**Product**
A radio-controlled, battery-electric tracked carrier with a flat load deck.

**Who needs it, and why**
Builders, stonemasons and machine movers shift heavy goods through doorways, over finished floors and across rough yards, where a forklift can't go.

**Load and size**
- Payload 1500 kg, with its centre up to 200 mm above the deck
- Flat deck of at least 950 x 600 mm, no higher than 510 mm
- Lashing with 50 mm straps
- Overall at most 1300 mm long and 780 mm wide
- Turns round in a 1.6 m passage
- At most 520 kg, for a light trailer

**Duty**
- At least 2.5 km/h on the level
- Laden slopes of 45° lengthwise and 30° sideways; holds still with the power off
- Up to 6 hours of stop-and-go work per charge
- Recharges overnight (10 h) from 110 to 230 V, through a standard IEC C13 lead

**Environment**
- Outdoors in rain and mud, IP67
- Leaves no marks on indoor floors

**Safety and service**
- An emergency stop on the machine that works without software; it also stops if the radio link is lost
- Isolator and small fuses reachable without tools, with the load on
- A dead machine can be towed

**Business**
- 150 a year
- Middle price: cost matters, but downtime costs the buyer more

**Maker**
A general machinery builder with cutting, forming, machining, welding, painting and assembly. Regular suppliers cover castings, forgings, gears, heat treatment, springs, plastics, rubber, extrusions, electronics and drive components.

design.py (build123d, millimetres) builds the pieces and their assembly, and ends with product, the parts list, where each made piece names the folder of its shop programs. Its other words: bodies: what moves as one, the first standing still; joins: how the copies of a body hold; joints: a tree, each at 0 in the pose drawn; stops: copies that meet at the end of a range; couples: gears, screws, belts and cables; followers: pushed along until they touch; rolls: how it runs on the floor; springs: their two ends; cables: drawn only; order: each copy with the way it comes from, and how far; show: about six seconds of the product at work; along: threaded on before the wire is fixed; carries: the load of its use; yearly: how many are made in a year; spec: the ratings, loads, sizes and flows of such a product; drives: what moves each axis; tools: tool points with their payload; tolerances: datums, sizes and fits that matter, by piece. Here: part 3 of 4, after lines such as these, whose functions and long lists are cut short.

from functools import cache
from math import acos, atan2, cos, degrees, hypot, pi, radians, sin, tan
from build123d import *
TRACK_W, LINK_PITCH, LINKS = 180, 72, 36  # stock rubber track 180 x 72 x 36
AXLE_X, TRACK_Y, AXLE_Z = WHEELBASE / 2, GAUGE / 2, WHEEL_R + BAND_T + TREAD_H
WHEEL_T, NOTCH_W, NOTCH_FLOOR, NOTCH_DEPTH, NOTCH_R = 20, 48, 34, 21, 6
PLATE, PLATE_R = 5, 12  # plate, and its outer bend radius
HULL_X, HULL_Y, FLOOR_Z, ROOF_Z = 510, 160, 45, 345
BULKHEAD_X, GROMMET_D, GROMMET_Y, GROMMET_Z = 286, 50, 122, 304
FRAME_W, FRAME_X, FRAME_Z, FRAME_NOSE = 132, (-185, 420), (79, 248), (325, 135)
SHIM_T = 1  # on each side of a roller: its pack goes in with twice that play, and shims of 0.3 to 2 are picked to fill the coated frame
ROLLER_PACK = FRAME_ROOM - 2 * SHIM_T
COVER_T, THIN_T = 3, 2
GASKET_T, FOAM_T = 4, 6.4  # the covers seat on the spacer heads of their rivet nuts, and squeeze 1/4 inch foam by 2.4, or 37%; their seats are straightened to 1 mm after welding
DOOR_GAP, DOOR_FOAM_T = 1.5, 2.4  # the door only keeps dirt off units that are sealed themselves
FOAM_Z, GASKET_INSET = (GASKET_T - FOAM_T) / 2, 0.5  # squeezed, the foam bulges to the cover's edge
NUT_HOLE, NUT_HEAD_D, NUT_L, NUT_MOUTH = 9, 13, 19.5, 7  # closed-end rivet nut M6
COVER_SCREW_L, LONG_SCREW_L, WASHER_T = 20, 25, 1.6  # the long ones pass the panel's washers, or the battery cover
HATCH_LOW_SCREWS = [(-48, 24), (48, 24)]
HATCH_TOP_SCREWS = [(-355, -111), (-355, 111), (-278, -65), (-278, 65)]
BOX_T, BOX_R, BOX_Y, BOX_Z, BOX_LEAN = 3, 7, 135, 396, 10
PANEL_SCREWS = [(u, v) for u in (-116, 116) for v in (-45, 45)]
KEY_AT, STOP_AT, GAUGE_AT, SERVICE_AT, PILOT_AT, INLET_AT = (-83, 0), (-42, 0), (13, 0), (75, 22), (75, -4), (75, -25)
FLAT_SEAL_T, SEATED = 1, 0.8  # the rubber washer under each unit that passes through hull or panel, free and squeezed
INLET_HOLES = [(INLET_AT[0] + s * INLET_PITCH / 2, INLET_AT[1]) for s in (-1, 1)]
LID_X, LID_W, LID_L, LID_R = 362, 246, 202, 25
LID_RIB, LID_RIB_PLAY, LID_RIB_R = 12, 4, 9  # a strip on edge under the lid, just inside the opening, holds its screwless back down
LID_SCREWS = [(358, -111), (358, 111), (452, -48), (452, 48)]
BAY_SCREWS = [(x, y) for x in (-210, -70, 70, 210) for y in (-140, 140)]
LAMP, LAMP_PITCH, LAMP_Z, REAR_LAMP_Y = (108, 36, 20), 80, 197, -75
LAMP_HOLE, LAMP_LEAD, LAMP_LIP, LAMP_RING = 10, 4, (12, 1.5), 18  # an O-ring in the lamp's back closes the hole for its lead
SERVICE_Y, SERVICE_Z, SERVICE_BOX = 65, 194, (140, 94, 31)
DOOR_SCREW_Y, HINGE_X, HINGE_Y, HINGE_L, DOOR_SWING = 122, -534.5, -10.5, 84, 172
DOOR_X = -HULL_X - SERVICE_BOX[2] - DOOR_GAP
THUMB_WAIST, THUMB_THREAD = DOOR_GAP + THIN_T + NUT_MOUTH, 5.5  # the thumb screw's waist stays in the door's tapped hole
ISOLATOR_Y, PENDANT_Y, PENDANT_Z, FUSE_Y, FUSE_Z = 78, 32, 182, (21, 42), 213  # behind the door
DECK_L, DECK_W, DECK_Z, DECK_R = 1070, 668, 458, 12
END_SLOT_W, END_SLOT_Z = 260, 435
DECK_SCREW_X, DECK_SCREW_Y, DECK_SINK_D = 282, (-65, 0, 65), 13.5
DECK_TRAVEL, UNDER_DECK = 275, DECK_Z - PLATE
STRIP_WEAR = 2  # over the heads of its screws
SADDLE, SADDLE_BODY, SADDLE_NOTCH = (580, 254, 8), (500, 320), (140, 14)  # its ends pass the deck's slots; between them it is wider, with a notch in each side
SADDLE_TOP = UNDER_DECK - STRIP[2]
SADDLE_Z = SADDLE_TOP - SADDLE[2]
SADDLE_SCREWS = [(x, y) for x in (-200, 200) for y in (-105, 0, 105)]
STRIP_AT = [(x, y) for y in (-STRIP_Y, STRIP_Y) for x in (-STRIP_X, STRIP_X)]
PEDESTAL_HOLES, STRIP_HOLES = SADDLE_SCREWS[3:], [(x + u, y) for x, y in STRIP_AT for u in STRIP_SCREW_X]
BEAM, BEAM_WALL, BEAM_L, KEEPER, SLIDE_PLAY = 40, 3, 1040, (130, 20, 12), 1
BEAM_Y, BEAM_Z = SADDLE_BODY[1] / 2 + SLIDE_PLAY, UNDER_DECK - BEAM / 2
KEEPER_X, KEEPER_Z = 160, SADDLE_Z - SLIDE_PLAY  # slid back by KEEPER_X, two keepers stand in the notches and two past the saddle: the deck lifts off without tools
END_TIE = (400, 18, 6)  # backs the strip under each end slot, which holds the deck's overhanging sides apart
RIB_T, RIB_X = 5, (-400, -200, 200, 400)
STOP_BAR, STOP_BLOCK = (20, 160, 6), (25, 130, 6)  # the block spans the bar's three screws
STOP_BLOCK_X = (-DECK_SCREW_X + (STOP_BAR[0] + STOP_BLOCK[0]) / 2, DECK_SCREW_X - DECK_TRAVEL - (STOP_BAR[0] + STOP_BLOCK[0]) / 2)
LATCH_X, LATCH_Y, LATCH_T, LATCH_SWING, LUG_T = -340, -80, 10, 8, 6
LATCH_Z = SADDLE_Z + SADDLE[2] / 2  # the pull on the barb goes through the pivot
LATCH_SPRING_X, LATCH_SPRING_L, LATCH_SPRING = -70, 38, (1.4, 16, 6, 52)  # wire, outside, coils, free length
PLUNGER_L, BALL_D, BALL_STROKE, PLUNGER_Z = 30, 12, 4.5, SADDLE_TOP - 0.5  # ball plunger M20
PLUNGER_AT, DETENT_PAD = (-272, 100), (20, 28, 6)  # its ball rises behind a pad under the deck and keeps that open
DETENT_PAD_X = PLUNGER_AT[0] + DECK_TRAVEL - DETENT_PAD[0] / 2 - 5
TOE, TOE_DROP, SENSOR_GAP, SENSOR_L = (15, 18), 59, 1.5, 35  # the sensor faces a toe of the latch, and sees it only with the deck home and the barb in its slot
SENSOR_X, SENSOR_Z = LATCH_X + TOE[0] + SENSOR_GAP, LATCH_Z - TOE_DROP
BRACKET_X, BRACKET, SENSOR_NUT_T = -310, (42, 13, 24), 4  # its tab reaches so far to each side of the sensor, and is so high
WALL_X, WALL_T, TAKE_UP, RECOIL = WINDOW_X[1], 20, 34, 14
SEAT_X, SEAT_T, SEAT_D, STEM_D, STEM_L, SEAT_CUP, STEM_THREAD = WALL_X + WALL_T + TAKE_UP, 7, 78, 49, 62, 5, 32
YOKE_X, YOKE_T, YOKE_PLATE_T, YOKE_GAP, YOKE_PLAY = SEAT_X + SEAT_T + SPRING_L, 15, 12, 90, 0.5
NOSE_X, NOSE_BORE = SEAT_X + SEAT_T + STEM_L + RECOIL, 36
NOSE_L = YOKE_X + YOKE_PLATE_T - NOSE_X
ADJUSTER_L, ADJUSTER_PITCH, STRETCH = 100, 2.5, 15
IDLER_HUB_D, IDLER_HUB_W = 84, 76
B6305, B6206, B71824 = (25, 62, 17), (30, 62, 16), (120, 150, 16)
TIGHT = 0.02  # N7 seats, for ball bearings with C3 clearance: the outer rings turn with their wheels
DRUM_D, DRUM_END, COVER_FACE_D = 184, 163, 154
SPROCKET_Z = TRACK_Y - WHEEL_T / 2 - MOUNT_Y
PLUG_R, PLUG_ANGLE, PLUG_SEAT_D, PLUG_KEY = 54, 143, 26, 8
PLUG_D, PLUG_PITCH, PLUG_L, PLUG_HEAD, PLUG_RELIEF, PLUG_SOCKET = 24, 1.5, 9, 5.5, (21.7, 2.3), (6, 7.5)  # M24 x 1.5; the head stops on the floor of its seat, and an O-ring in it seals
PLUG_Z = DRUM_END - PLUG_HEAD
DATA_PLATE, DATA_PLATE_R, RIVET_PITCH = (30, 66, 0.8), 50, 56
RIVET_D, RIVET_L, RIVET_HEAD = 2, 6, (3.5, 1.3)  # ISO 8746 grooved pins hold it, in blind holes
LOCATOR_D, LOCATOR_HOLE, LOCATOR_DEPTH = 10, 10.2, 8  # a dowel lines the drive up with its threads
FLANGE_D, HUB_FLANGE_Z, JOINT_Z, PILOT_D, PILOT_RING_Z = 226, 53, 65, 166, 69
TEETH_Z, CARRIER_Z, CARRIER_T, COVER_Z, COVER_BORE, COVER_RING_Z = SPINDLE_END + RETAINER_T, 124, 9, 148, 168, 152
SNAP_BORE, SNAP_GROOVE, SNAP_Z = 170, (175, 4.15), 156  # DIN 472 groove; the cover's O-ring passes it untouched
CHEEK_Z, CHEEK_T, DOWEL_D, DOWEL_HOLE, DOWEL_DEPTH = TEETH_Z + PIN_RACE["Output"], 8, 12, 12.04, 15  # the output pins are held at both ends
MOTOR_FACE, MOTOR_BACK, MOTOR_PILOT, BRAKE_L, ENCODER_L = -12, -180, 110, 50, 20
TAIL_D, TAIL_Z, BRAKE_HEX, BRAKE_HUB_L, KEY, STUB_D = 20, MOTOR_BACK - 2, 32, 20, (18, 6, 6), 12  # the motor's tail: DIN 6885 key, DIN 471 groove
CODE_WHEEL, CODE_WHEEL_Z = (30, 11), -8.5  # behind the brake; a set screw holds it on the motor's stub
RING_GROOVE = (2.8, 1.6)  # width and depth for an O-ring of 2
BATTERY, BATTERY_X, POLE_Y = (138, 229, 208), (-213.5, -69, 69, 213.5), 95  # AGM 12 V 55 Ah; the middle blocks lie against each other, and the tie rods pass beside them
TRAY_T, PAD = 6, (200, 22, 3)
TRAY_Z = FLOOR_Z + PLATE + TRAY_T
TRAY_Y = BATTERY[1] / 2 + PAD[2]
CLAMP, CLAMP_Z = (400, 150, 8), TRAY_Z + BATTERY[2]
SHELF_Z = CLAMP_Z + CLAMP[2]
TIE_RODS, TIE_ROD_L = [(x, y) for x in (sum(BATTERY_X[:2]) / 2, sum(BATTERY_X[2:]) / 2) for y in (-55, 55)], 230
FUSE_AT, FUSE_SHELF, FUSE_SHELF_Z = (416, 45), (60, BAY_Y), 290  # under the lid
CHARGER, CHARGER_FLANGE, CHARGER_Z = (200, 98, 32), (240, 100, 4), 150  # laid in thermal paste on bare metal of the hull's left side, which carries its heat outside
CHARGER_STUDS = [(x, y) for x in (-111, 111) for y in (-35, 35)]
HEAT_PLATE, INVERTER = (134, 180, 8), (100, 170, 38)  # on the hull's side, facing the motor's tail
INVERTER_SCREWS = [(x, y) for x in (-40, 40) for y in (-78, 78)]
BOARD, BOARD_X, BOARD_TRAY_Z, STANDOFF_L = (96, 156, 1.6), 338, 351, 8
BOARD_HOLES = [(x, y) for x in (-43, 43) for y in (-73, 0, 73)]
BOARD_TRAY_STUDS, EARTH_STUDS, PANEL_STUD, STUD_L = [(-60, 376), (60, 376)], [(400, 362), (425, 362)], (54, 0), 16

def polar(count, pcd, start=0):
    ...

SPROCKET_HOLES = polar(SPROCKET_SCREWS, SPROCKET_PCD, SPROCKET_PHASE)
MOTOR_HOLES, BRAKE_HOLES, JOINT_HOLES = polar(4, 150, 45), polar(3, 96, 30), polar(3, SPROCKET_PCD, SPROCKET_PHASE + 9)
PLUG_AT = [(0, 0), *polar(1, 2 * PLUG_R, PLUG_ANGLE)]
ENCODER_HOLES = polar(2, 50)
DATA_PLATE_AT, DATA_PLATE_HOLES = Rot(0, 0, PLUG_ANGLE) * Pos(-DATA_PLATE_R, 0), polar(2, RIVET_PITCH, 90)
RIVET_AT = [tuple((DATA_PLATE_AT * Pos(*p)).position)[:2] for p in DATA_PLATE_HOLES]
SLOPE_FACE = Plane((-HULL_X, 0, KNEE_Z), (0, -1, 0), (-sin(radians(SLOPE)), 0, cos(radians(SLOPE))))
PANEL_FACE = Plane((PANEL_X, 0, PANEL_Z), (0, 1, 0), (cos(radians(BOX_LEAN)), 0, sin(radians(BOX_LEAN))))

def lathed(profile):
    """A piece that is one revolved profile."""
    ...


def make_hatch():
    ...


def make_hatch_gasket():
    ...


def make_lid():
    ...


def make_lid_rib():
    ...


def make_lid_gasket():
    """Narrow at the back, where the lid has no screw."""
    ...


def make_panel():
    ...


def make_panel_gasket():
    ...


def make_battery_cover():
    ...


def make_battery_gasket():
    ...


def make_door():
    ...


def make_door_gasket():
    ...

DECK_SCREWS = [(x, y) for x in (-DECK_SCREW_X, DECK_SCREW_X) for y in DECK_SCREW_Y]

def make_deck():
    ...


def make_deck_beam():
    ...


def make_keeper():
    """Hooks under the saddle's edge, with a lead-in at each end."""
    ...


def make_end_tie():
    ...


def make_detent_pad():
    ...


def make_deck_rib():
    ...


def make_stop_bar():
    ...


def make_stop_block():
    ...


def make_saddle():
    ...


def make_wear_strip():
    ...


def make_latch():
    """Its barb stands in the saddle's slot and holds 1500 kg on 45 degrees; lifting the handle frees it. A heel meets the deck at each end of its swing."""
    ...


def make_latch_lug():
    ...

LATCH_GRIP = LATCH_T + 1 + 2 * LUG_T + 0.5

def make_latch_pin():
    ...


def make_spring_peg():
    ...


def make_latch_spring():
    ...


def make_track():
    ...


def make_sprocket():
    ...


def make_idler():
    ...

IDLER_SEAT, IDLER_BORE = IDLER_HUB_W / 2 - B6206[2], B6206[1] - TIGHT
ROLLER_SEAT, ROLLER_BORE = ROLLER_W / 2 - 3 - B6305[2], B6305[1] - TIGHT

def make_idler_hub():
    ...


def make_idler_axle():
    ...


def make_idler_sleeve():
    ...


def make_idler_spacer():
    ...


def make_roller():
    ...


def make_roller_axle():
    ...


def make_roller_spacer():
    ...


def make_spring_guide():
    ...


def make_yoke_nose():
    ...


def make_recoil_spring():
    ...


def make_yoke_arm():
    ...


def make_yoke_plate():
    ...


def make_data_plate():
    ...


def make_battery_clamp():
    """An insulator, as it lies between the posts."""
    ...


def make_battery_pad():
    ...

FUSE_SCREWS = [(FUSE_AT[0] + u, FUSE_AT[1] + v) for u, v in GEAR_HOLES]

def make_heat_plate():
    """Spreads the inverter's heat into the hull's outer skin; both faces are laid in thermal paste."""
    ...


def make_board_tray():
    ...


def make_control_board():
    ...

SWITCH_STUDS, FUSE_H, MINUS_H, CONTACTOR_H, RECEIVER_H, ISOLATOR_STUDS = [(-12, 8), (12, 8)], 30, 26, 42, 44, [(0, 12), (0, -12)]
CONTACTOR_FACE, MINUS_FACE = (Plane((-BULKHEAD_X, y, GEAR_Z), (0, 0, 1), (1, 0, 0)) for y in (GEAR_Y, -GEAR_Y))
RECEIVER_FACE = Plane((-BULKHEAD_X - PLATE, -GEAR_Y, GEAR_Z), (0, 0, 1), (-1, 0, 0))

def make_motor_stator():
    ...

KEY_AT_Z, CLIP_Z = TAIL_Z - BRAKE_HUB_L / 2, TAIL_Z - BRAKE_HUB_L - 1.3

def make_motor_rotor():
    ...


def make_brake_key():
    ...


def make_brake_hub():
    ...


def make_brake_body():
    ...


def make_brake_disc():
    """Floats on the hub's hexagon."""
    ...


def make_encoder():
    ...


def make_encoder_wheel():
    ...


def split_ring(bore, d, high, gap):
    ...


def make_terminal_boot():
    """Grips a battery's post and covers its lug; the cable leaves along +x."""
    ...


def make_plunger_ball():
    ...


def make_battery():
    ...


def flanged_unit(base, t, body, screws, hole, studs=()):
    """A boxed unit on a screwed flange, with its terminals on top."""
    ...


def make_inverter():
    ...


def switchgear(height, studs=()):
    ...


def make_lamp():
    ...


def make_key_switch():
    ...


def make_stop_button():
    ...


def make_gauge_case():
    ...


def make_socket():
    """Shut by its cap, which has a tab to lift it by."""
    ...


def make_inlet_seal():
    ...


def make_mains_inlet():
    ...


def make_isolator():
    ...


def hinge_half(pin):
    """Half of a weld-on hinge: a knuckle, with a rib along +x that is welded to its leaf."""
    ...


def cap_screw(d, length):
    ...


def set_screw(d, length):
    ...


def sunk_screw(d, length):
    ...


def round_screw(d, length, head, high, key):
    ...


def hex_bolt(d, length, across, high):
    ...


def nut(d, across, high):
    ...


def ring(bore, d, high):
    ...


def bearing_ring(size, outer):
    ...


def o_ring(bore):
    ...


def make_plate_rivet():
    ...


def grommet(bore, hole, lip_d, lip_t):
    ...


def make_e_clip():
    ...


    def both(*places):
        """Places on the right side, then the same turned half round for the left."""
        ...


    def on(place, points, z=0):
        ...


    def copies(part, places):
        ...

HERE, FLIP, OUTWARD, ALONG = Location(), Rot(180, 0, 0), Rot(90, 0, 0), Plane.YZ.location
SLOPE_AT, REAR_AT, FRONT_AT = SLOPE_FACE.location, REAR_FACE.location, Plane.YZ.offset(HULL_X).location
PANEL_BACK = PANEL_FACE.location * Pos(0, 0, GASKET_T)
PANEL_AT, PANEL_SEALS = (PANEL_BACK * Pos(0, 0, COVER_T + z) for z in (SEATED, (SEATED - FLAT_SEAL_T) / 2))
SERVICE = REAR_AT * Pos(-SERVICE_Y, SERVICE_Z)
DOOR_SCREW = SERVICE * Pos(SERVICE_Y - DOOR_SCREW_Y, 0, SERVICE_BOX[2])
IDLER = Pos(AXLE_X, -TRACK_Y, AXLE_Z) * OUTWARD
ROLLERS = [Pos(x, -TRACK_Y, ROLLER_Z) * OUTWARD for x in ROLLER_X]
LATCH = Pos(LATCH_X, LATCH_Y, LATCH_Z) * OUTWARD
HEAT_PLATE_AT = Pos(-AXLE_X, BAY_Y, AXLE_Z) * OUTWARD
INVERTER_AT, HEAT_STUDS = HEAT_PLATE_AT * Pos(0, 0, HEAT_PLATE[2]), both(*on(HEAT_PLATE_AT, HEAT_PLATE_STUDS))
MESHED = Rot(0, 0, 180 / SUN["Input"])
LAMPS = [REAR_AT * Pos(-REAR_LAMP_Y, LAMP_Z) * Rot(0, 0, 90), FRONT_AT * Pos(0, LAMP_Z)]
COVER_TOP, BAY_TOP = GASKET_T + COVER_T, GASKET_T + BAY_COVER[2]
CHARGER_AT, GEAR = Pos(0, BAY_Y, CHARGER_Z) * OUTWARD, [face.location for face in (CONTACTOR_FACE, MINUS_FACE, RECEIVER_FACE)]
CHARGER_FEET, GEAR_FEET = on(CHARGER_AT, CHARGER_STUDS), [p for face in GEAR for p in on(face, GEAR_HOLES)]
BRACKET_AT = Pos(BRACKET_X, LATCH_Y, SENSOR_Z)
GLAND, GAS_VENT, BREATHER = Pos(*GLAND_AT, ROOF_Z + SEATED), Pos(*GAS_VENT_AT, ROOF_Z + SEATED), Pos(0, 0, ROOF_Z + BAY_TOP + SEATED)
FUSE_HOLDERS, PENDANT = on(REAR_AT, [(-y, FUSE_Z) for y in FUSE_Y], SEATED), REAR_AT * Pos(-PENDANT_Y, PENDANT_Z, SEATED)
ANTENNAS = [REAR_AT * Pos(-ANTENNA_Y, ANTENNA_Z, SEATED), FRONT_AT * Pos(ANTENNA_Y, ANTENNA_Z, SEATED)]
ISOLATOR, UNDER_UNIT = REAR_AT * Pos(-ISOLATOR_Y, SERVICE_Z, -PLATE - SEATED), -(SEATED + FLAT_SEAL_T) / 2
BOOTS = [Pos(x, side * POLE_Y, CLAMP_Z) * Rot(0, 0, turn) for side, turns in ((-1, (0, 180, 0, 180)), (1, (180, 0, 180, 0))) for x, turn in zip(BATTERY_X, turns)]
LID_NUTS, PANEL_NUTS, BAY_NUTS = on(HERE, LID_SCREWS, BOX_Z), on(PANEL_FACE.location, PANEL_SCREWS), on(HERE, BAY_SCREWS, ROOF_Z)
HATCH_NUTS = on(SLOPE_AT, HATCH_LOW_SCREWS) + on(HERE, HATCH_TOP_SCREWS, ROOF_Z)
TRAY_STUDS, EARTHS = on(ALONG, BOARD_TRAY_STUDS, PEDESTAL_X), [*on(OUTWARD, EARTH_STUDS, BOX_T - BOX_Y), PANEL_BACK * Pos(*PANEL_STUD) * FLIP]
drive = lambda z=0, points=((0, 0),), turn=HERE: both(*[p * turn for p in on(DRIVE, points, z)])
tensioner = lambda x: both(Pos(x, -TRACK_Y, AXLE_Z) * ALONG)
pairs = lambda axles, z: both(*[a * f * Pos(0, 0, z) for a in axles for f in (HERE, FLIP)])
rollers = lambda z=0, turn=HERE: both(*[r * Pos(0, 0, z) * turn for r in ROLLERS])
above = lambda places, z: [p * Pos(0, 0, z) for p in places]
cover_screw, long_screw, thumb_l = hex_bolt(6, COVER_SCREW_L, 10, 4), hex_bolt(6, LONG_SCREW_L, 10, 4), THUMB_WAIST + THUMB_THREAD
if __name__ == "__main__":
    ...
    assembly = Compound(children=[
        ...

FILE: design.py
        *copies(o_ring(PLUG_SEAT_D - 4), drive(PLUG_Z + PLUG_HEAD / 2, PLUG_AT)),  # Plug O-ring
        *copies(make_data_plate(), drive(DRUM_END, turn=DATA_PLATE_AT)),  # Data plate
        *copies(make_plate_rivet(), drive(DRUM_END + DATA_PLATE[2], RIVET_AT)),  # Plate rivet
        *copies(make_sprocket(), drive(SPROCKET_Z)),  # Sprocket
        *copies(cap_screw(10, 40), drive(SPROCKET_Z + WHEEL_T, SPROCKET_HOLES)),  # Sprocket screw
        *copies(make_motor_stator(), drive()),  # Motor stator
        *copies(make_motor_rotor(), drive(turn=MESHED)),  # Motor rotor
        *copies(cap_screw(8, 25), drive(MOTOR_FACE - 12, MOTOR_HOLES, FLIP)),  # Motor screw
        *copies(make_brake_key(), drive(turn=MESHED)),  # Brake key
        *copies(make_brake_hub(), drive(TAIL_Z, turn=MESHED)),  # Brake hub
        *copies(split_ring(TAIL_D - 1, TAIL_D + 5, 1.2, 3), drive(CLIP_Z + 0.1, turn=MESHED)),  # Brake clip
        *copies(make_brake_body(), drive(MOTOR_BACK)),  # Brake body
        *copies(make_brake_disc(), drive(MOTOR_BACK, turn=MESHED)),  # Brake disc
        *copies(cap_screw(6, 60), drive(MOTOR_BACK - BRAKE_L, BRAKE_HOLES, FLIP)),  # Brake screw
        *copies(make_encoder(), drive(MOTOR_BACK - BRAKE_L)),  # Encoder
        *copies(make_encoder_wheel(), drive(MOTOR_BACK - BRAKE_L + CODE_WHEEL_Z)),  # Encoder wheel
        *copies(set_screw(3, 8), drive(MOTOR_BACK - BRAKE_L + CODE_WHEEL_Z, [(0, -8 - (STUB_D - TIGHT) / 2)], OUTWARD)),  # Encoder set screw
        *copies(cap_screw(4, 12), drive(MOTOR_BACK - BRAKE_L - 4, ENCODER_HOLES, FLIP)),  # Encoder screw

        *copies(make_roller(), rollers()),  # Roller
        *copies(make_roller_axle(), rollers()),  # Roller axle
        *copies(bearing_ring(B6305, False), pairs(ROLLERS, ROLLER_SEAT)),  # Roller bearing inner ring
        *copies(bearing_ring(B6305, True), pairs(ROLLERS, ROLLER_SEAT)),  # Roller bearing outer ring
        *copies(make_roller_spacer(), pairs(ROLLERS, ROLLER_SEAT + B6305[2])),  # Roller spacer
        *copies(ring(17, 50, SHIM_T), pairs(ROLLERS, ROLLER_PACK / 2)),  # Roller shim
        *copies(ring(17, 40, 3), rollers(FRAME_W / 2)),  # Large washer
        *copies(ring(17, 30, 3), rollers(FRAME_W / 2 + 3)),  # Roller washer
        *copies(hex_bolt(16, 160, 24, 10), rollers(FRAME_W / 2 + 6)),  # Roller bolt

        *copies(make_idler(), both(IDLER)),  # Idler
        *copies(make_idler_hub(), both(IDLER)),  # Idler hub
        *copies(bearing_ring(B6206, False), pairs([IDLER], IDLER_SEAT)),  # Idler bearing inner ring
        *copies(bearing_ring(B6206, True), pairs([IDLER], IDLER_SEAT)),  # Idler bearing outer ring
        *copies(make_idler_sleeve(), both(IDLER)),  # Idler sleeve
        *copies(make_idler_spacer(), pairs([IDLER], IDLER_HUB_W / 2)),  # Idler spacer
        *copies(make_idler_axle(), both(IDLER)),  # Idler axle
        *copies(make_yoke_arm(), pairs([IDLER], (YOKE_GAP + YOKE_T) / 2)),  # Yoke arm
        *copies(set_screw(8, 10), [p * Pos(B6206[0] / 2 + 10, 0, 0) * Rot(0, 90, 0) for p in pairs([IDLER], (YOKE_GAP + YOKE_T) / 2)]),  # Axle set screw
        *copies(make_yoke_plate(), tensioner(YOKE_X)),  # Yoke plate
        *copies(make_yoke_nose(), tensioner(NOSE_X)),  # Yoke nose
        *copies(make_recoil_spring(), tensioner(SEAT_X + SEAT_T)),  # Recoil spring
        *copies(make_spring_guide(), tensioner(SEAT_X)),  # Spring guide
        *copies(cap_screw(16, 80), tensioner(NOSE_X + NOSE_L - NOSE_BORE)),  # Preload bolt
        *copies(cap_screw(20, ADJUSTER_L), [p * FLIP for p in tensioner(SEAT_X + SEAT_CUP - ADJUSTER_L)]),  # Adjuster
        *copies(nut(20, 30, 10), tensioner(WALL_X - 10)),  # Lock nut
        *copies(make_track(), [Pos(0, y, AXLE_Z) for y in (-TRACK_Y, TRACK_Y)]),  # Track

        *copies(make_battery_pad(), both(Pos(-BULKHEAD_X, 0, TRAY_Z + 17) * ALONG, *[Pos(x, TRAY_Y, TRAY_Z + 17) * OUTWARD for x in (-165, 165)])),  # Battery pad
        *copies(make_battery(), [Pos(x, 0, TRAY_Z) for x in BATTERY_X]),  # Battery
        *copies(make_terminal_boot(), BOOTS),  # Terminal boot
        Pos(0, 0, CLAMP_Z) * make_battery_clamp(),  # Battery clamp-1
        *copies(lathed([(0, 0), (5, 0), (5, -TIE_ROD_L, 0.5), (0, -TIE_ROD_L)]), on(HERE, TIE_RODS, TRAY_Z - TRAY_T + 0.6 + TIE_ROD_L)),  # Tie rod
        *copies(nut(5, 8, 6.2), on(HERE, TIE_RODS, SHELF_Z)),  # Tie rod nut
        CHARGER_AT * flanged_unit(CHARGER_FLANGE, CHARGER_FLANGE[2], CHARGER, CHARGER_STUDS, 5.5),  # Charger-1
        Pos(*FUSE_AT, FUSE_SHELF_Z) * switchgear(FUSE_H, SWITCH_STUDS),  # Main fuse-1
        MINUS_FACE.location * switchgear(MINUS_H, SWITCH_STUDS),  # Minus block-1
        CONTACTOR_FACE.location * switchgear(CONTACTOR_H, SWITCH_STUDS),  # Contactor-1
        RECEIVER_FACE.location * switchgear(RECEIVER_H),  # Receiver-1
        *copies(cap_screw(5, 10), on(HERE, FUSE_SCREWS, FUSE_SHELF_Z + 3)),  # Shelf screw
        *copies(grommet(42, GROMMET_D, GROMMET_D + 6, 2), both(*[Pos(-BULKHEAD_X - PLATE, y, GROMMET_Z) * ALONG for y in (-GROMMET_Y, GROMMET_Y)])),  # Grommet
        *copies(make_heat_plate(), both(HEAT_PLATE_AT)),  # Heat plate
        *copies(make_inverter(), both(INVERTER_AT)),  # Inverter
        *copies(cap_screw(4, 12), both(*on(INVERTER_AT, INVERTER_SCREWS, 6))),  # Inverter screw
        HERE * make_board_tray(),  # Board tray-1
        *copies(ring(5.3, 10, 1), EARTHS),  # Earth lug
        *copies(nut(5, 8, 6.2), above(TRAY_STUDS, THIN_T) + above(EARTHS, 1) + above(HEAT_STUDS, HEAT_PLATE[2]) + above(CHARGER_FEET, CHARGER_FLANGE[2]) + above(GEAR_FEET, 3)),  # Stud nut
        *copies(ring(3, 4.2, STANDOFF_L), on(Pos(BOARD_X, 0, 0), BOARD_HOLES, BOARD_TRAY_Z - THIN_T)),  # Standoff
        Pos(BOARD_X, 0, BOARD_TRAY_Z - THIN_T + STANDOFF_L) * make_control_board(),  # Control board-1
        *copies(cap_screw(3, 6), on(Pos(BOARD_X, 0, 0), BOARD_HOLES, BOARD_TRAY_Z - THIN_T + STANDOFF_L + BOARD[2])),  # Board screw
        *copies(grommet(LAMP_LEAD, LAMP_HOLE, *LAMP_LIP), above(LAMPS, -PLATE)),  # Lamp grommet
        *copies(o_ring(LAMP_RING), above(LAMPS, RING_GROOVE[1] / 2)),  # Lamp O-ring
        *copies(make_lamp(), LAMPS),  # Lamp
        *copies(round_screw(4, 20, 8, 3.1, 2), [p for lamp in LAMPS for p in on(lamp, polar(2, LAMP_PITCH), LAMP[2] - 5)]),  # Lamp screw
        ISOLATOR * make_isolator(),  # Isolator-1
        PANEL_AT * Pos(*SERVICE_AT) * make_socket(),  # Socket-1
        PENDANT * lathed([(0, -24), (22, -24), (22, 0), (26, 0), (26, 4, 1), (22, 4), (22, 22, 2), (0, 22)]),  # Pendant socket-1
        *copies(lathed([(0, -30), (12, -30), (12, 0), (16, 0), (16, 12, 1), (0, 12)]), FUSE_HOLDERS),  # Fuse holder
        *copies(ring(12, 18, FLAT_SEAL_T), above([GLAND, GAS_VENT, BREATHER, *FUSE_HOLDERS, *ANTENNAS], UNDER_UNIT)),  # Roof seal
        *copies(lathed([(0, -13), (12, -13), (12, 0), (22, 0), (20, 18, 3), (0, 18)]), ANTENNAS),  # Antenna
        GLAND * lathed([(4, -12), (12, -12), (12, 0), (18, 0), (18, 16, 3), (4, 16)]),  # Cable gland-1
        BREATHER * lathed([(0, -12), (12, -12), (12, 0), (18, 0), (18, 8, 2), (0, 8)]),  # Breather-1
        GAS_VENT * lathed([(0, -22), (6, -22), (6, -12), (12, -12), (12, 0), (18, 0), (18, 10, 2), (0, 10)]),  # Gas vent-1
        *copies(nut(12, 17, 5), [p * FLIP for p in (*above([GLAND, GAS_VENT], -SEATED - PLATE), Pos(0, 0, ROOF_Z + GASKET_T), *above(FUSE_HOLDERS + ANTENNAS, -SEATED - PLATE))]),  # Gland nut

        PANEL_FACE.location * Pos(0, 0, FOAM_Z) * make_panel_gasket(),  # Panel gasket-1
        PANEL_BACK * make_panel(),  # Panel-1
        *copies(ring(6.4, 12, WASHER_T), above(PANEL_NUTS, COVER_TOP)),  # Panel washer
        *copies(long_screw, above(PANEL_NUTS, COVER_TOP + WASHER_T)),  # Panel bolt
        *copies(ring(22, 26, FLAT_SEAL_T), on(PANEL_SEALS, [KEY_AT, STOP_AT, SERVICE_AT]) + above([PENDANT, ISOLATOR * FLIP], UNDER_UNIT)),  # Switch seal
        PANEL_SEALS * Pos(*GAUGE_AT) * ring(52, 58, FLAT_SEAL_T),  # Gauge seal-1
        PANEL_SEALS * Pos(*PILOT_AT) * ring(8, 11, FLAT_SEAL_T),  # Pilot seal-1
        PANEL_SEALS * Pos(*INLET_AT) * make_inlet_seal(),  # Inlet seal-1
        PANEL_AT * Pos(*KEY_AT) * make_key_switch(),  # Key switch-1
        PANEL_AT * Pos(*STOP_AT) * make_stop_button(),  # Emergency stop button-1
        PANEL_AT * Pos(*GAUGE_AT) * make_gauge_case(),  # Gauge case-1
        PANEL_AT * Pos(*GAUGE_AT, 2) * lathed([(0, 0), (50, 0), (50, 2), (0, 2)]),  # Gauge face-1
        PANEL_BACK * Pos(*GAUGE_AT) * FLIP * ring(52, 62, 8),  # Gauge nut-1
        PANEL_AT * Pos(*PILOT_AT) * lathed([(0, -16), (8, -16), (8, 0), (11, 0), (11, 3, 1), (0, 3)]),  # Charge lamp-1
        PANEL_BACK * Pos(*PILOT_AT) * FLIP * ring(8, 12, 4),  # Charge lamp nut-1
        *copies(ring(22, 29, 6), [*[p * FLIP for p in on(PANEL_BACK, [KEY_AT, STOP_AT, SERVICE_AT])], PENDANT * Pos(0, 0, -SEATED - PLATE) * FLIP, REAR_AT * Pos(-ISOLATOR_Y, SERVICE_Z)]),  # Ring nut
        PANEL_AT * Pos(*INLET_AT) * make_mains_inlet(),  # Mains inlet-1
        *copies(round_screw(3, 8, 5.6, 2.4, 1.5), on(PANEL_AT, INLET_HOLES, 3)),  # Inlet screw
        Pos(0, 0, BOX_Z + FOAM_Z) * make_lid_gasket(),  # Lid gasket-1
        Pos(0, 0, BOX_Z + GASKET_T) * make_lid(),  # Lid-1
        Pos(LID_X - 1, 0, BOX_Z + GASKET_T - LID_RIB) * make_lid_rib(),  # Lid rib-1
        *copies(cover_screw, above(LID_NUTS, COVER_TOP)),  # Lid bolt
        HERE * make_hatch_gasket(),  # Hatch gasket-1
        HERE * make_hatch(),  # Hatch-1
        *copies(cover_screw, above(HATCH_NUTS, COVER_TOP)),  # Hatch screw
        Pos(0, 0, ROOF_Z + FOAM_Z) * make_battery_gasket(),  # Battery gasket-1
        Pos(0, 0, ROOF_Z + GASKET_T) * make_battery_cover(),  # Battery cover-1
        *copies(long_screw, above(BAY_NUTS, BAY_TOP)),  # Cover bolt
        SERVICE * Pos(0, 0, SERVICE_BOX[2] + (DOOR_GAP - DOOR_FOAM_T) / 2) * make_door_gasket(),  # Door gasket-1
        SERVICE * Pos(0, 0, SERVICE_BOX[2] + DOOR_GAP) * make_door(),  # Door-1
        Pos(HINGE_X, HINGE_Y, SERVICE_Z) * Rot(0, 0, 90) * hinge_half(True),  # Hinge pin half-1

        Pos(HINGE_X, HINGE_Y, SERVICE_Z) * Rot(0, 0, 180) * hinge_half(False),  # Hinge socket half-1
        DOOR_SCREW * Pos(0, 0, DOOR_GAP + THIN_T) * lathed([(0, -thumb_l), (6, -thumb_l, 0.6), (6, -THUMB_WAIST), (4.5, -THUMB_WAIST), (4.5, 0), (10, 0), (10, 4), (16, 4), (16, 14, 1), (0, 14)]),  # Thumb screw-1

        Pos(0, 0, SADDLE_Z) * make_saddle(),  # Saddle-1
        *copies(sunk_screw(8, 16), on(HERE, SADDLE_SCREWS, SADDLE_TOP)),  # Saddle screw
        *copies(make_stop_block(), [Pos(x, 0, SADDLE_TOP) for x in STOP_BLOCK_X]),  # Stop block
        *copies(make_wear_strip(), on(HERE, STRIP_AT, SADDLE_TOP)),  # Wear strip
        *copies(sunk_screw(5, 12), on(HERE, STRIP_HOLES, UNDER_DECK - STRIP_WEAR)),  # Strip screw
        Pos(*PLUNGER_AT, PLUNGER_Z) * lathed([(0, -PLUNGER_L), (20, -PLUNGER_L, 1), (20, 0, 1), (BALL_D + 0.1, 0), (BALL_D + 0.1, -BALL_D), (0, -BALL_D)]),  # Plunger body-1
        Pos(*PLUNGER_AT, PLUNGER_Z + BALL_STROKE - BALL_D / 2) * make_plunger_ball(),  # Plunger ball-1
        Pos(SENSOR_X, LATCH_Y, SENSOR_Z) * ALONG * FLIP * lathed([(0, -SENSOR_L), (12, -SENSOR_L, 1), (12, 0, 0.5), (0, 0)]),  # Deck sensor-1
        *copies(nut(12, 17, SENSOR_NUT_T), [BRACKET_AT * ALONG * Pos(0, 0, z) for z in (-SENSOR_NUT_T, PLATE)]),  # Sensor nut
        HERE * make_deck(),  # Deck-1
        *copies(make_deck_beam(), both(Pos(0, -BEAM_Y - BEAM / 2, BEAM_Z))),  # Deck beam
        *copies(make_keeper(), both(*[Pos(x, KEEPER[2] - BEAM_Y, KEEPER_Z) * OUTWARD for x in (-KEEPER_X, KEEPER_X)])),  # Keeper
        *copies(make_end_tie(), both(Pos(PLATE - DECK_L / 2, 0, END_SLOT_Z - END_TIE[1] / 2) * ALONG)),  # End tie
        Pos(DETENT_PAD_X, PLUNGER_AT[1], UNDER_DECK - DETENT_PAD[2]) * make_detent_pad(),  # Detent pad-1
        *copies(make_deck_rib(), both(*[Pos(x, 0, UNDER_DECK) * Rot(0, 0, 180) * ALONG for x in RIB_X])),  # Deck rib
        *copies(make_stop_bar(), both(Pos(-DECK_SCREW_X, 0, UNDER_DECK - STOP_BAR[2]))),  # Stop bar
        *copies(sunk_screw(6, 10), on(HERE, DECK_SCREWS, DECK_Z)),  # Deck screw
        *copies(make_latch_lug(), [LATCH * Pos(0, 0, z) for z in (LATCH_T / 2 + 0.5, -LATCH_T / 2 - 0.5 - LUG_T)]),  # Latch lug
        LATCH * make_latch(),  # Latch-1
        LATCH * Pos(0, 0, LATCH_T / 2 + 0.5 + LUG_T) * make_latch_pin(),  # Latch pin-1
        LATCH * Pos(0, 0, LATCH_T / 2 + 0.5 + LUG_T - LATCH_GRIP - 1.05) * make_e_clip(),  # Latch clip-1
        Pos(LATCH_X + LATCH_SPRING_X, LATCH_Y, UNDER_DECK) * FLIP * make_spring_peg(),  # Spring peg-1
        Pos(LATCH_X + LATCH_SPRING_X, LATCH_Y, UNDER_DECK - LATCH_SPRING_L) * make_latch_spring(),  # Latch spring-1
    ])


# ================================================================ product
def named(piece, first=1, last=None):
    return [f"{piece}-{k}" for k in range(first, (last or first) + 1)]


def of_side(piece, side, count=1, start=0):
    """The copies of a piece on one side: 0 is the right, 1 the left."""
    return named(piece, start + side * count + 1, start + (side + 1) * count)


def made(material, finish, *names, **more):
    return {n: {"folder": n.lower().replace(" ", "_"), "material": material, "finish": finish, **more} for n in names}


def unit(name, finish, material, grams, **more):
    return {"bought": name, "finish": finish, "material": material, "grams": grams, **more}


def thread(d, pitch, z0, z1, at=(0, 0), male=False):
    return {"male": male, "d": d, "pitch": pitch, "from": [*at, z0], "to": [*at, z1]}


def put(copies, way=None, travel=60, **more):
    return {"put": [copies] if isinstance(copies, str) else copies, **({"from": list(way), "travel": travel} if way else {}), **more}


def group(name, steps, way=None, travel=60, **more):
    return [{"group": name, "steps": steps}, put("@" + name, way, travel, **more)]


GREY, RED, ZINC, BLACK, BRIGHT = "#3b404d paint", "#c8141b paint", "zinc steel", "black plastic", "steel"
FLAKE = "black zinc flake"
S235, S355, C45, CASE = "mild steel S235", "structural steel S355", "steel C45", "case-hardening steel 16MnCr5"
TEMPERED, WEAR = "alloy steel 42CrMo4", "wear steel 450 HB"  # both are bought heat-treated
MOTOR = "AC traction motor 48 V 5.3 kW 3000 rpm IP67 with thermistor"
BRAKE = "spring-applied disc brake 48 V 30 W 25 N m"
ENCODER, HUB_CASSETTE = "hollow-shaft optical encoder 64 ppr 12 V, bore 12", "cassette seal 130 x 160 x 14.5/16 with its own running sleeve"
ROLLER_BEARING, IDLER_BEARING = "sealed ball bearing 6305-2RS C3, 25 x 62 x 17", "sealed ball bearing 6206-2RS C3, 30 x 62 x 16"
PLUNGER = f"spring ball plunger M20 x {PLUNGER_L}, 84 to 166 N"
HINGE, COVER_SCREW, LONG_SCREW = "weld-on hinge 8 x 84", f"ISO4017 M6x{COVER_SCREW_L}", f"ISO4017 M6x{LONG_SCREW_L}"
GAUGE_NAME = "state-of-charge gauge and hour meter 52 mm, 12 V, CAN"
X, Y, Z, BACK, NEAR, BELOW = (1, 0, 0), (0, 1, 0), (0, 0, 1), (-1, 0, 0), (0, -1, 0), (0, 0, -1)
PANEL_OUT, SLOPE_OUT = tuple(PANEL_FACE.z_dir), tuple(SLOPE_FACE.z_dir)
PANEL_IN = tuple(-PANEL_FACE.z_dir)

pieces = {
    **made(S235, GREY, "Belly", "Battery tray", "Guide bar", "Fuse shelf", "Service box", "Battery cover", "Deck beam", "Deck rib", "Spring peg", "Sensor bracket"),
    **made(S355, GREY, "Hull top", "Hull side", "Bulkhead", "Drive ring", "Sponson", "Sponson end", "Frame web", "Track frame", "Guide rail", "Frame wall", "Frame end", "Cross wall", "Pedestal", "Control box",
           "Deck", "Saddle", "Stop block", "Latch lug", "Idler", "Idler hub", "Yoke arm", "Yoke plate", "Yoke nose", "Fork plate", "Fork tie", "Slit plate", "Towing eye", "Keeper", "End tie", "Detent pad"),
    **made(S355, ZINC, "Stop bar"),
    **made("phenolic laminate", "brown plastic", "Battery clamp"),
    **made(S235, RED, "Hatch", "Lid", "Lid rib", "Panel", "Door"),
    **made(S235, ZINC, "Board tray", "Roller spacer", "Idler spacer", "Idler sleeve"),
    **made("ductile iron", GREY, "Spindle", "Hub"),
    **made(C45, GREY, "Hub cover", "Oil plug", "Roller"),
    **made(C45, ZINC, "Roller axle", "Idler axle", "Spring guide"),
    **made(C45, BRIGHT, "Hub spacer", "Carrier post"),
    **made(TEMPERED, GREY, "Ring gear"),
    **made(TEMPERED, BRIGHT, "Carrier", "Retainer", "Carrier plate"),
    **made(TEMPERED, ZINC, "Latch pin"),
    **made(CASE, BRIGHT, "Input sun", "Output sun", "Input planet", "Output planet", "Input pin", "Output pin"),
    **made(WEAR, GREY, "Sprocket"),
    **made(WEAR, "#8d8f94 paint", "Latch"),
    **made("spring steel", GREY, "Recoil spring"),
    **made("stainless steel 304", "stainless steel", "Latch spring"),
    **made("aluminium 5052-H32", "aluminium", "Heat plate"),
    **made("aluminium 5052-H32", GREY, "Data plate"),
    **made("acetal (POM)", BLACK, "Wear strip"),
    **made("foam", "black rubber", "Hatch gasket", "Lid gasket", "Panel gasket", "Battery gasket", "Door gasket", "Battery pad"),  # closed-cell EPDM
    **made("FR4", "green plastic", "Control board"),
    # every screw but the covers' and the batteries' goes in with medium-strength thread lock, which also seals the lamp screws and the drive screws' threads
    # N m: drive screws 60, on bare faces; sprocket screws 50, roller bolts 100 (their spacers bear no more), retainer screws 45, saddle screws 25, oil plugs 20, covers 6
    **{name: {"bought": size} for name, size in {
        "Drive screw": "ISO4762 M10x30", "Motor screw": "ISO4762 M8x25", "Brake screw": "ISO4762 M6x60", "Encoder screw": "ISO4762 M4x12",
        "Retainer screw": "ISO10642 M10x70", "Ring gear screw": "ISO10642 M6x20", "Spigot O-ring": "ORING 166x2", "Hub O-ring": f"ORING {PILOT_D - 4}x2", "Cover O-ring": f"ORING {COVER_BORE - 4}x2", "Lamp O-ring": f"ORING {LAMP_RING}x2",
        "Plug O-ring": f"ORING {PLUG_SEAT_D - 4}x2",
        "Drive dowel": f"ISO2338 {LOCATOR_D}x20", "Retainer dowel": f"ISO2338 {DOWEL_D}x24", "Roller washer": "ISO7089 M16", "Roller bolt": "ISO4017 M16x160",
        "Axle set screw": "ISO4026 M8x10", "Encoder set screw": "ISO4026 M3x8", "Preload bolt": "ISO4762 M16x80", "Tie rod": f"ROD M5x{TIE_ROD_L}", "Tie rod nut": "ISO7040 M5", "Shelf screw": "ISO4762 M5x10",
        "Inverter screw": "ISO4762 M4x12", "Stud nut": "ISO7040 M5", "Standoff": f"STANDOFF M3x{STANDOFF_L}",
        "Board screw": "ISO4762 M3x6", "Lamp screw": "ISO7045 M4x20", "Cover bolt": LONG_SCREW, "Latch clip": "DIN6799 8"}.items()},
    **{name: {"bought": size, "finish": FLAKE} for name, size in {
        "Lock nut": "ISO4035 M20", "Lid bolt": COVER_SCREW, "Inlet screw": "ISO7045 M3x8", "Deck screw": "ISO10642 M6x10"}.items()},
    **{name: {"bought": size, "finish": "stainless steel"} for name, size in {
        "Panel bolt": LONG_SCREW, "Panel washer": "ISO7089 M6", "Hatch screw": COVER_SCREW, "Saddle screw": "ISO10642 M8x16", "Strip screw": "ISO10642 M5x12"}.items()},
    "Sprocket screw": {"bought": "ISO4762 M10x40", "finish": ZINC},
    "Adjuster": unit(f"socket cap screw M20 x {ADJUSTER_L}, threaded to the head, class 10.9", FLAKE, "bolt steel 23MnB4", 320, threads=[thread(20, ADJUSTER_PITCH, 0, -ADJUSTER_L, male=True)]),
    "Track": unit(f"non-marking rubber track {TRACK_W} x {LINK_PITCH} x {LINKS} links, steel cords and core bars", "#858585 rubber", "rubber NR", 30000),
    "Weld nut": unit("weld nut DIN 929 M16", GREY, S235, 30, threads=[thread(16, 2, 0, 13)]),
    "Rivet nut": unit(f"closed-end rivet nut M6 with {GASKET_T} mm spacer head and under-head seal, grip 0.5 to 6", ZINC, S235, 8, threads=[thread(6, 1, -NUT_MOUTH, 2 - NUT_L)]),
    "Door nut": unit("closed-end rivet nut M6 with under-head seal, grip 0.5 to 6", ZINC, S235, 7, threads=[thread(6, 1, -NUT_MOUTH, 2 - NUT_L)]),
    "Weld stud": unit(f"weld stud ISO 13918 PT M5 x {STUD_L}", ZINC, S235, 2, threads=[thread(5, 0.8, STUD_L, 0, male=True)]),
    "Plate rivet": unit(f"round-head grooved pin ISO 8746 {RIVET_D} x {RIVET_L}", GREY, S235, 0.2),
    "Earth lug": unit("ring terminal M5 for 1.5 mm2", "tin", "copper", 0.5),
    "Large washer": unit("washer 17 x 40 x 3", ZINC, S235, 24),
    "Roller shim": unit(f"shim washer 17 x 50 x {SHIM_T}, from a set of 0.3 to 2", "stainless steel", "stainless steel 304", 14),
    "Hub seal": unit(HUB_CASSETTE, "black rubber", "rubber NBR", 170),
    "Hub seal sleeve": unit(HUB_CASSETTE, "black rubber", "rubber NBR", 90),
    "Shaft seal": unit("shaft seal 25 x 40 x 7", "black rubber", "rubber FKM", 9),
    "Hub bearing inner ring": unit("angular contact ball bearing 71824, 120 x 150 x 16", BRIGHT, "bearing steel 100Cr6", 220),
    "Hub bearing outer ring": unit("angular contact ball bearing 71824, 120 x 150 x 16", BRIGHT, "bearing steel 100Cr6", 330),
    "Idler bearing inner ring": unit(IDLER_BEARING, BRIGHT, "bearing steel 100Cr6", 70),
    "Idler bearing outer ring": unit(IDLER_BEARING, BRIGHT, "bearing steel 100Cr6", 130),
    "Roller bearing inner ring": unit(ROLLER_BEARING, BRIGHT, "bearing steel 100Cr6", 80),
    "Roller bearing outer ring": unit(ROLLER_BEARING, BRIGHT, "bearing steel 100Cr6", 150),
    "Output needle bearing": unit("needle roller bearing HK 2030, 20 x 26 x 30", BRIGHT, "bearing steel 100Cr6", 35),
    "Input needle bearing": unit("needle roller bearing HK 2010, 20 x 26 x 10", BRIGHT, "bearing steel 100Cr6", 12),
    "Thrust washer": unit("thrust washer AS 2035, 20 x 35 x 1", BRIGHT, "bearing steel 100Cr6", 5),
    "Snap ring": unit(f"spiral retaining ring for a DIN 472 groove, bore {SNAP_BORE} x 4", GREY, "spring steel", 120),
    "Motor stator": unit(MOTOR, "aluminium", "aluminium A356", 10500, threads=[thread(6, 1, MOTOR_BACK, MOTOR_BACK + 12.5, p) for p in BRAKE_HOLES]),
    "Motor rotor": unit(MOTOR, BRIGHT, C45, 4800),
    "Brake body": unit(BRAKE, "blackened steel", S235, 2700, threads=[thread(4, 0.7, -BRAKE_L, 10 - BRAKE_L, p) for p in ENCODER_HOLES]),
    "Brake disc": unit(BRAKE, "aluminium", "aluminium 6061-T6", 150),
    "Brake hub": unit("hexagon hub 32 for the brake's disc, bore 20 H7 with keyway", BRIGHT, C45, 85),
    "Brake key": unit("parallel key DIN 6885 A 6 x 6 x 18", BRIGHT, C45, 5),
    "Brake clip": unit("circlip DIN 471 20 x 1.2", "blackened steel", "spring steel", 1.3),
    "Encoder": unit(ENCODER, BLACK, "PA6-GF30", 50),
    "Encoder wheel": unit(ENCODER, "aluminium", "aluminium 6061-T6", 18, threads=[{**thread(3, 0.5, 0, 0), "from": [0, -CODE_WHEEL[0] / 2, 0], "to": [0, -STUB_D / 2, 0]}]),
    "Battery": unit("AGM battery 12 V 55 Ah with degassing ports", "dark grey plastic", "ABS", 17500),
    "Charger": unit("baseplate-cooled battery charger 110-230 V to 48 V 7.5 A with mains fuse and battery temperature sensor", "aluminium", "aluminium A380", 1500),
    "Main fuse": unit("main fuse 250 A 80 V in its holder", BLACK, "PA6-GF30", 120),
    "Contactor": unit("sealed main contactor 250 A, coil 48 V 10 W", BLACK, "PA6-GF30", 430),
    "Receiver": unit("radio receiver 2.4 GHz 12 V, two antenna inputs, CAN, with stop relay", "yellow plastic", "PA6-GF30", 180),
    "Minus block": unit("insulated two-stud terminal block 250 A", BLACK, "PA6-GF30", 110),
    "Terminal boot": unit("insulating boot for a battery terminal and 35 mm2 cable", "black rubber", "rubber EPDM", 6),
    "Fuse holder": unit("panel fuse holder M12 with fuse 5 x 20, 10 A 125 V DC", BLACK, "PA6-GF30", 10, threads=[thread(12, 1.5, 0, -14, male=True)]),
    "Inverter": unit("AC motor inverter 48 V 200 A, CAN", BLACK, "aluminium A380", 1300),
    "Grommet": unit("rubber grommet 50 x 42 for 5 mm plate", "black rubber", "rubber EPDM", 10),
    "Lamp grommet": unit("rubber grommet 10 x 4 for 5 mm plate", "black rubber", "rubber EPDM", 1),
    "Lamp": unit("amber LED warning lamp 12 V 3 W", "#f6ee62 plastic", "PC", 70),
    **{name: unit(f"flat rubber seal {size} x {FLAT_SEAL_T}", "black rubber", "rubber EPDM", 0.3) for name, size in {
        "Roof seal": "12 x 18", "Switch seal": "22 x 26", "Gauge seal": "52 x 58", "Pilot seal": "8 x 11", "Inlet seal": "for a C14 flange"}.items()},
    "Isolator": unit("battery isolator switch 250 A 48 V", "red plastic", "PA6-GF30", 190, threads=[thread(22, 1.5, 0, 16, male=True)]),
    "Socket": unit("keyed CAN socket, 4-way, M22, IP67, with its sealing cap", BLACK, "PA6-GF30", 20, threads=[thread(22, 1.5, 0, -24, male=True)]),
    "Pendant socket": unit("keyed socket, 7-way, M22, IP67, with its bridging plug", BLACK, "PA6-GF30", 35, threads=[thread(22, 1.5, 0, -24, male=True)]),
    "Cable gland": unit("cable gland M12 x 1.5, IP68", BLACK, "PA6", 4, threads=[thread(12, 1.5, 0, -12, male=True)]),
    "Deck sensor": unit("inductive proximity sensor M12 x 1, 4 mm flush, 12 V PNP", "nickel", "brass C360", 25, threads=[thread(12, 1, 0, -SENSOR_L, male=True)]),
    "Sensor nut": unit("lock nut M12 x 1", "nickel", "brass C360", 4, threads=[thread(12, 1, 0, SENSOR_NUT_T)]),
    "Plunger body": unit(PLUNGER, "stainless steel", "stainless steel 303", 48, threads=[thread(20, 2.5, 0, -PLUNGER_L, male=True)]),
    "Plunger ball": unit(PLUNGER, "stainless steel", "stainless steel 420", 7),
    "Antenna": unit("low-profile antenna 2.4 GHz, M12 foot", BLACK, "ASA", 25, threads=[thread(12, 1.5, 0, -13, male=True)]),
    "Breather": unit("membrane breather vent M12", BLACK, "PA6", 3, threads=[thread(12, 1.5, 0, -12, male=True)]),
    "Gas vent": unit("flame-arresting battery vent M12 with hose nipple", BLACK, "PA6", 4, threads=[thread(12, 1.5, 0, -12, male=True)]),
    "Gland nut": unit("lock nut M12 x 1.5", BLACK, "PA6", 1, threads=[thread(12, 1.5, 0, 5)]),
    "Key switch": unit("key switch 22 mm, 60 V 4 A", BLACK, "PA6-GF30", 60, threads=[thread(22, 1.5, 0, -16, male=True)]),
    "Emergency stop button": unit("emergency stop button 22 mm, 2 NC, 60 V 4 A", "#e0161c plastic", "PA6", 45, threads=[thread(22, 1.5, 0, -16, male=True)]),
    "Ring nut": unit("ring nut M22 x 1.5", BLACK, "PA6-GF30", 3, threads=[thread(22, 1.5, 0, 6)]),
    "Gauge case": unit(GAUGE_NAME, BLACK, "ASA", 70, threads=[thread(52, 1.5, 0, -20, male=True)]),
    "Gauge face": unit(GAUGE_NAME, "white plastic", "PC", 5),
    "Gauge nut": unit("ring nut M52 x 1.5", BLACK, "PA6-GF30", 9, threads=[thread(52, 1.5, 0, 8)]),
    "Charge lamp": unit("LED pilot lamp 8 mm 12 V", "dark grey plastic", "PC", 3, threads=[thread(8, 1, 0, -16, male=True)]),
    "Charge lamp nut": unit("ring nut M8 x 1", BLACK, "PA6-GF30", 1, threads=[thread(8, 1, 0, 4)]),
    "Mains inlet": unit("appliance inlet IEC 60320 C14, 250 V 10 A, pins potted", BLACK, "PA6 V0", 12),
    "Hinge pin half": unit(HINGE, GREY, S235, 22),
    "Hinge socket half": unit(HINGE, GREY, S235, 18),
    "Thumb screw": unit("captive knurled thumb screw M6 x 16, head 16", "dark grey paint", "stainless steel 304", 20, threads=[thread(6, 1, -THUMB_WAIST, -THUMB_WAIST - THUMB_THREAD, male=True)]),
}
for name, threads in {
    "Cross wall": [thread(20, 2.5, 0, WALL_T)],
    "Battery tray": [thread(5, 0.8, TRAY_Z, TRAY_Z - TRAY_T, p) for p in TIE_RODS],
    "Spring guide": [thread(16, 2, SEAT_T + STEM_L, SEAT_T + STEM_L - STEM_THREAD)],
    "Saddle": [thread(20, 2.5, SADDLE[2], 0, PLUNGER_AT)],
    "Hub cover": [thread(PLUG_D, PLUG_PITCH, PLUG_Z, COVER_Z, p) for p in PLUG_AT],
    "Oil plug": [thread(PLUG_D, PLUG_PITCH, -PLUG_RELIEF[1], -PLUG_L, male=True)],
}.items():
    pieces[name] = {**pieces[name], "threads": threads}

bodies = {
    "hull": ["Belly-1"],
    "deck": ["Deck-1", *named("Deck beam", 1, 2), *named("Keeper", 1, 4), *named("End tie", 1, 2), "Detent pad-1", *named("Deck rib", 1, 8), *named("Stop bar", 1, 2), *named("Deck screw", 1, 6), *named("Latch lug", 1, 2),
             "Latch pin-1", "Latch clip-1", "Spring peg-1", "Latch spring-1"],
    "latch": ["Latch-1"],
    "detent": ["Plunger ball-1"],
    "door": ["Door-1", "Hinge socket half-1"],
    "thumb screw": ["Thumb screw-1"],
}
joints = [
    {"name": "deck slide", "type": "slide", "on": "hull", "moves": "deck", "at": [0, 0, UNDER_DECK], "axis": BACK, "range": [0, DECK_TRAVEL], "after": {"deck latch": LATCH_SWING}},
    {"name": "deck latch", "type": "hinge", "on": "deck", "moves": "latch", "at": [LATCH_X, LATCH_Y, LATCH_Z], "axis": Y, "range": [0, LATCH_SWING]},
    {"name": "deck detent", "type": "slide", "on": "hull", "moves": "detent", "at": [*PLUNGER_AT, PLUNGER_Z], "axis": Z, "range": [-BALL_STROKE, 0]},
    {"name": "door screw", "type": "screw", "on": "hull", "moves": "thumb screw", "at": [DOOR_X, DOOR_SCREW_Y, SERVICE_Z], "axis": BACK, "pitch": 1, "range": [0, 360 * THUMB_THREAD],
     "comes_out": True},  # out of its nut, it hangs in the door and swings with it
    {"name": "service door", "type": "hinge", "on": "hull", "moves": "door", "at": [HINGE_X, HINGE_Y, SERVICE_Z], "axis": Z, "range": [0, DOOR_SWING], "lifts_off": True, "after": {"door screw": 360 * THUMB_THREAD}},
]
stops = [
    {"joint": "deck slide", "at": 0, "between": ["Stop bar-1", "Stop block-1"]},
    {"joint": "deck slide", "at": DECK_TRAVEL, "between": ["Stop bar-2", "Stop block-2"]},
    {"joint": "deck latch", "at": 0, "between": ["Latch-1", "Deck-1"]},
    {"joint": "deck latch", "at": LATCH_SWING, "between": ["Latch-1", "Deck-1"]},
]
springs = [{"copy": "Latch spring-1", "from": ["latch", [LATCH_X + LATCH_SPRING_X, LATCH_Y, UNDER_DECK - LATCH_SPRING_L]], "to": ["deck", [LATCH_X + LATCH_SPRING_X, LATCH_Y, UNDER_DECK]]}]
STUD_SEATS = ("Pedestal-1", "Pedestal-1", "Control box-1", "Control box-1", "Panel-1", *["Hull side-2"] * 4, *["Hull side-1"] * 4, *["Hull side-2"] * 4, *["Bulkhead-1"] * 6)
welds = [  # MAG fillet and corner welds, and stud welds
    *zip(named("Weld stud", 1, len(STUD_SEATS)), STUD_SEATS), ("Hull side-2", "Fuse shelf-1"),
    ("Belly-1", "Hull top-1"), ("Belly-1", "Battery tray-1"), *[("Hull top-1", n) for n in ("Pedestal-1", "Pedestal-2", "Control box-1", "Service box-1")],
    ("Control box-1", "Pedestal-1"), ("Service box-1", "Hinge pin half-1"), ("Door-1", "Hinge socket half-1"), *[("Saddle-1", n) for n in named("Stop block", 1, 2)],
    *[("Deck-1", n) for n in named("Deck beam", 1, 2) + named("Deck rib", 1, 8) + named("Latch lug", 1, 2) + named("End tie", 1, 2) + ["Spring peg-1", "Detent pad-1"]],
    *[(f"Deck beam-{k + 1}", n) for k in (0, 1) for n in of_side("Keeper", k, 2)], ("Pedestal-2", "Sensor bracket-1"), ("Lid-1", "Lid rib-1"),
    *[(seat, n) for n in named("Towing eye", 1, 2) for seat in ("Belly-1", "Hull side-1", "Hull side-2")],
]
presses = [("Board tray-1", n) for n in named("Standoff", 1, 6)] + [*zip(named("Battery", 1, 4) * 2, named("Terminal boot", 1, 8))]
NUT_SEATS = ["Hull top-1"] * len(BAY_SCREWS + HATCH_LOW_SCREWS + HATCH_TOP_SCREWS) + ["Control box-1"] * len(LID_SCREWS + PANEL_SCREWS)
GASKET_SEATS = {"Battery gasket-1": "Hull top-1", "Hatch gasket-1": "Hull top-1", "Lid gasket-1": "Control box-1", "Panel gasket-1": "Control box-1", "Door gasket-1": "Service box-1"}
joins = [*[[seat, f"Rivet nut-{k}", "crimp"] for k, seat in enumerate(NUT_SEATS, 1)], ["Service box-1", "Door nut-1", "crimp"], *[[seat, n, "glue"] for n, seat in GASKET_SEATS.items()],
         *[["Hull top-1", n, "snap"] for n in named("Lamp grommet", 1, 2)], ["Gauge case-1", "Gauge face-1", "glue"]]
followers = [{"joint": "deck detent", "between": ["Plunger ball-1", "Detent pad-1"], "toward": 1}]
couples, drives, wheels, frame_order, gear_order, inverter_order = [], [], [], [], [], []
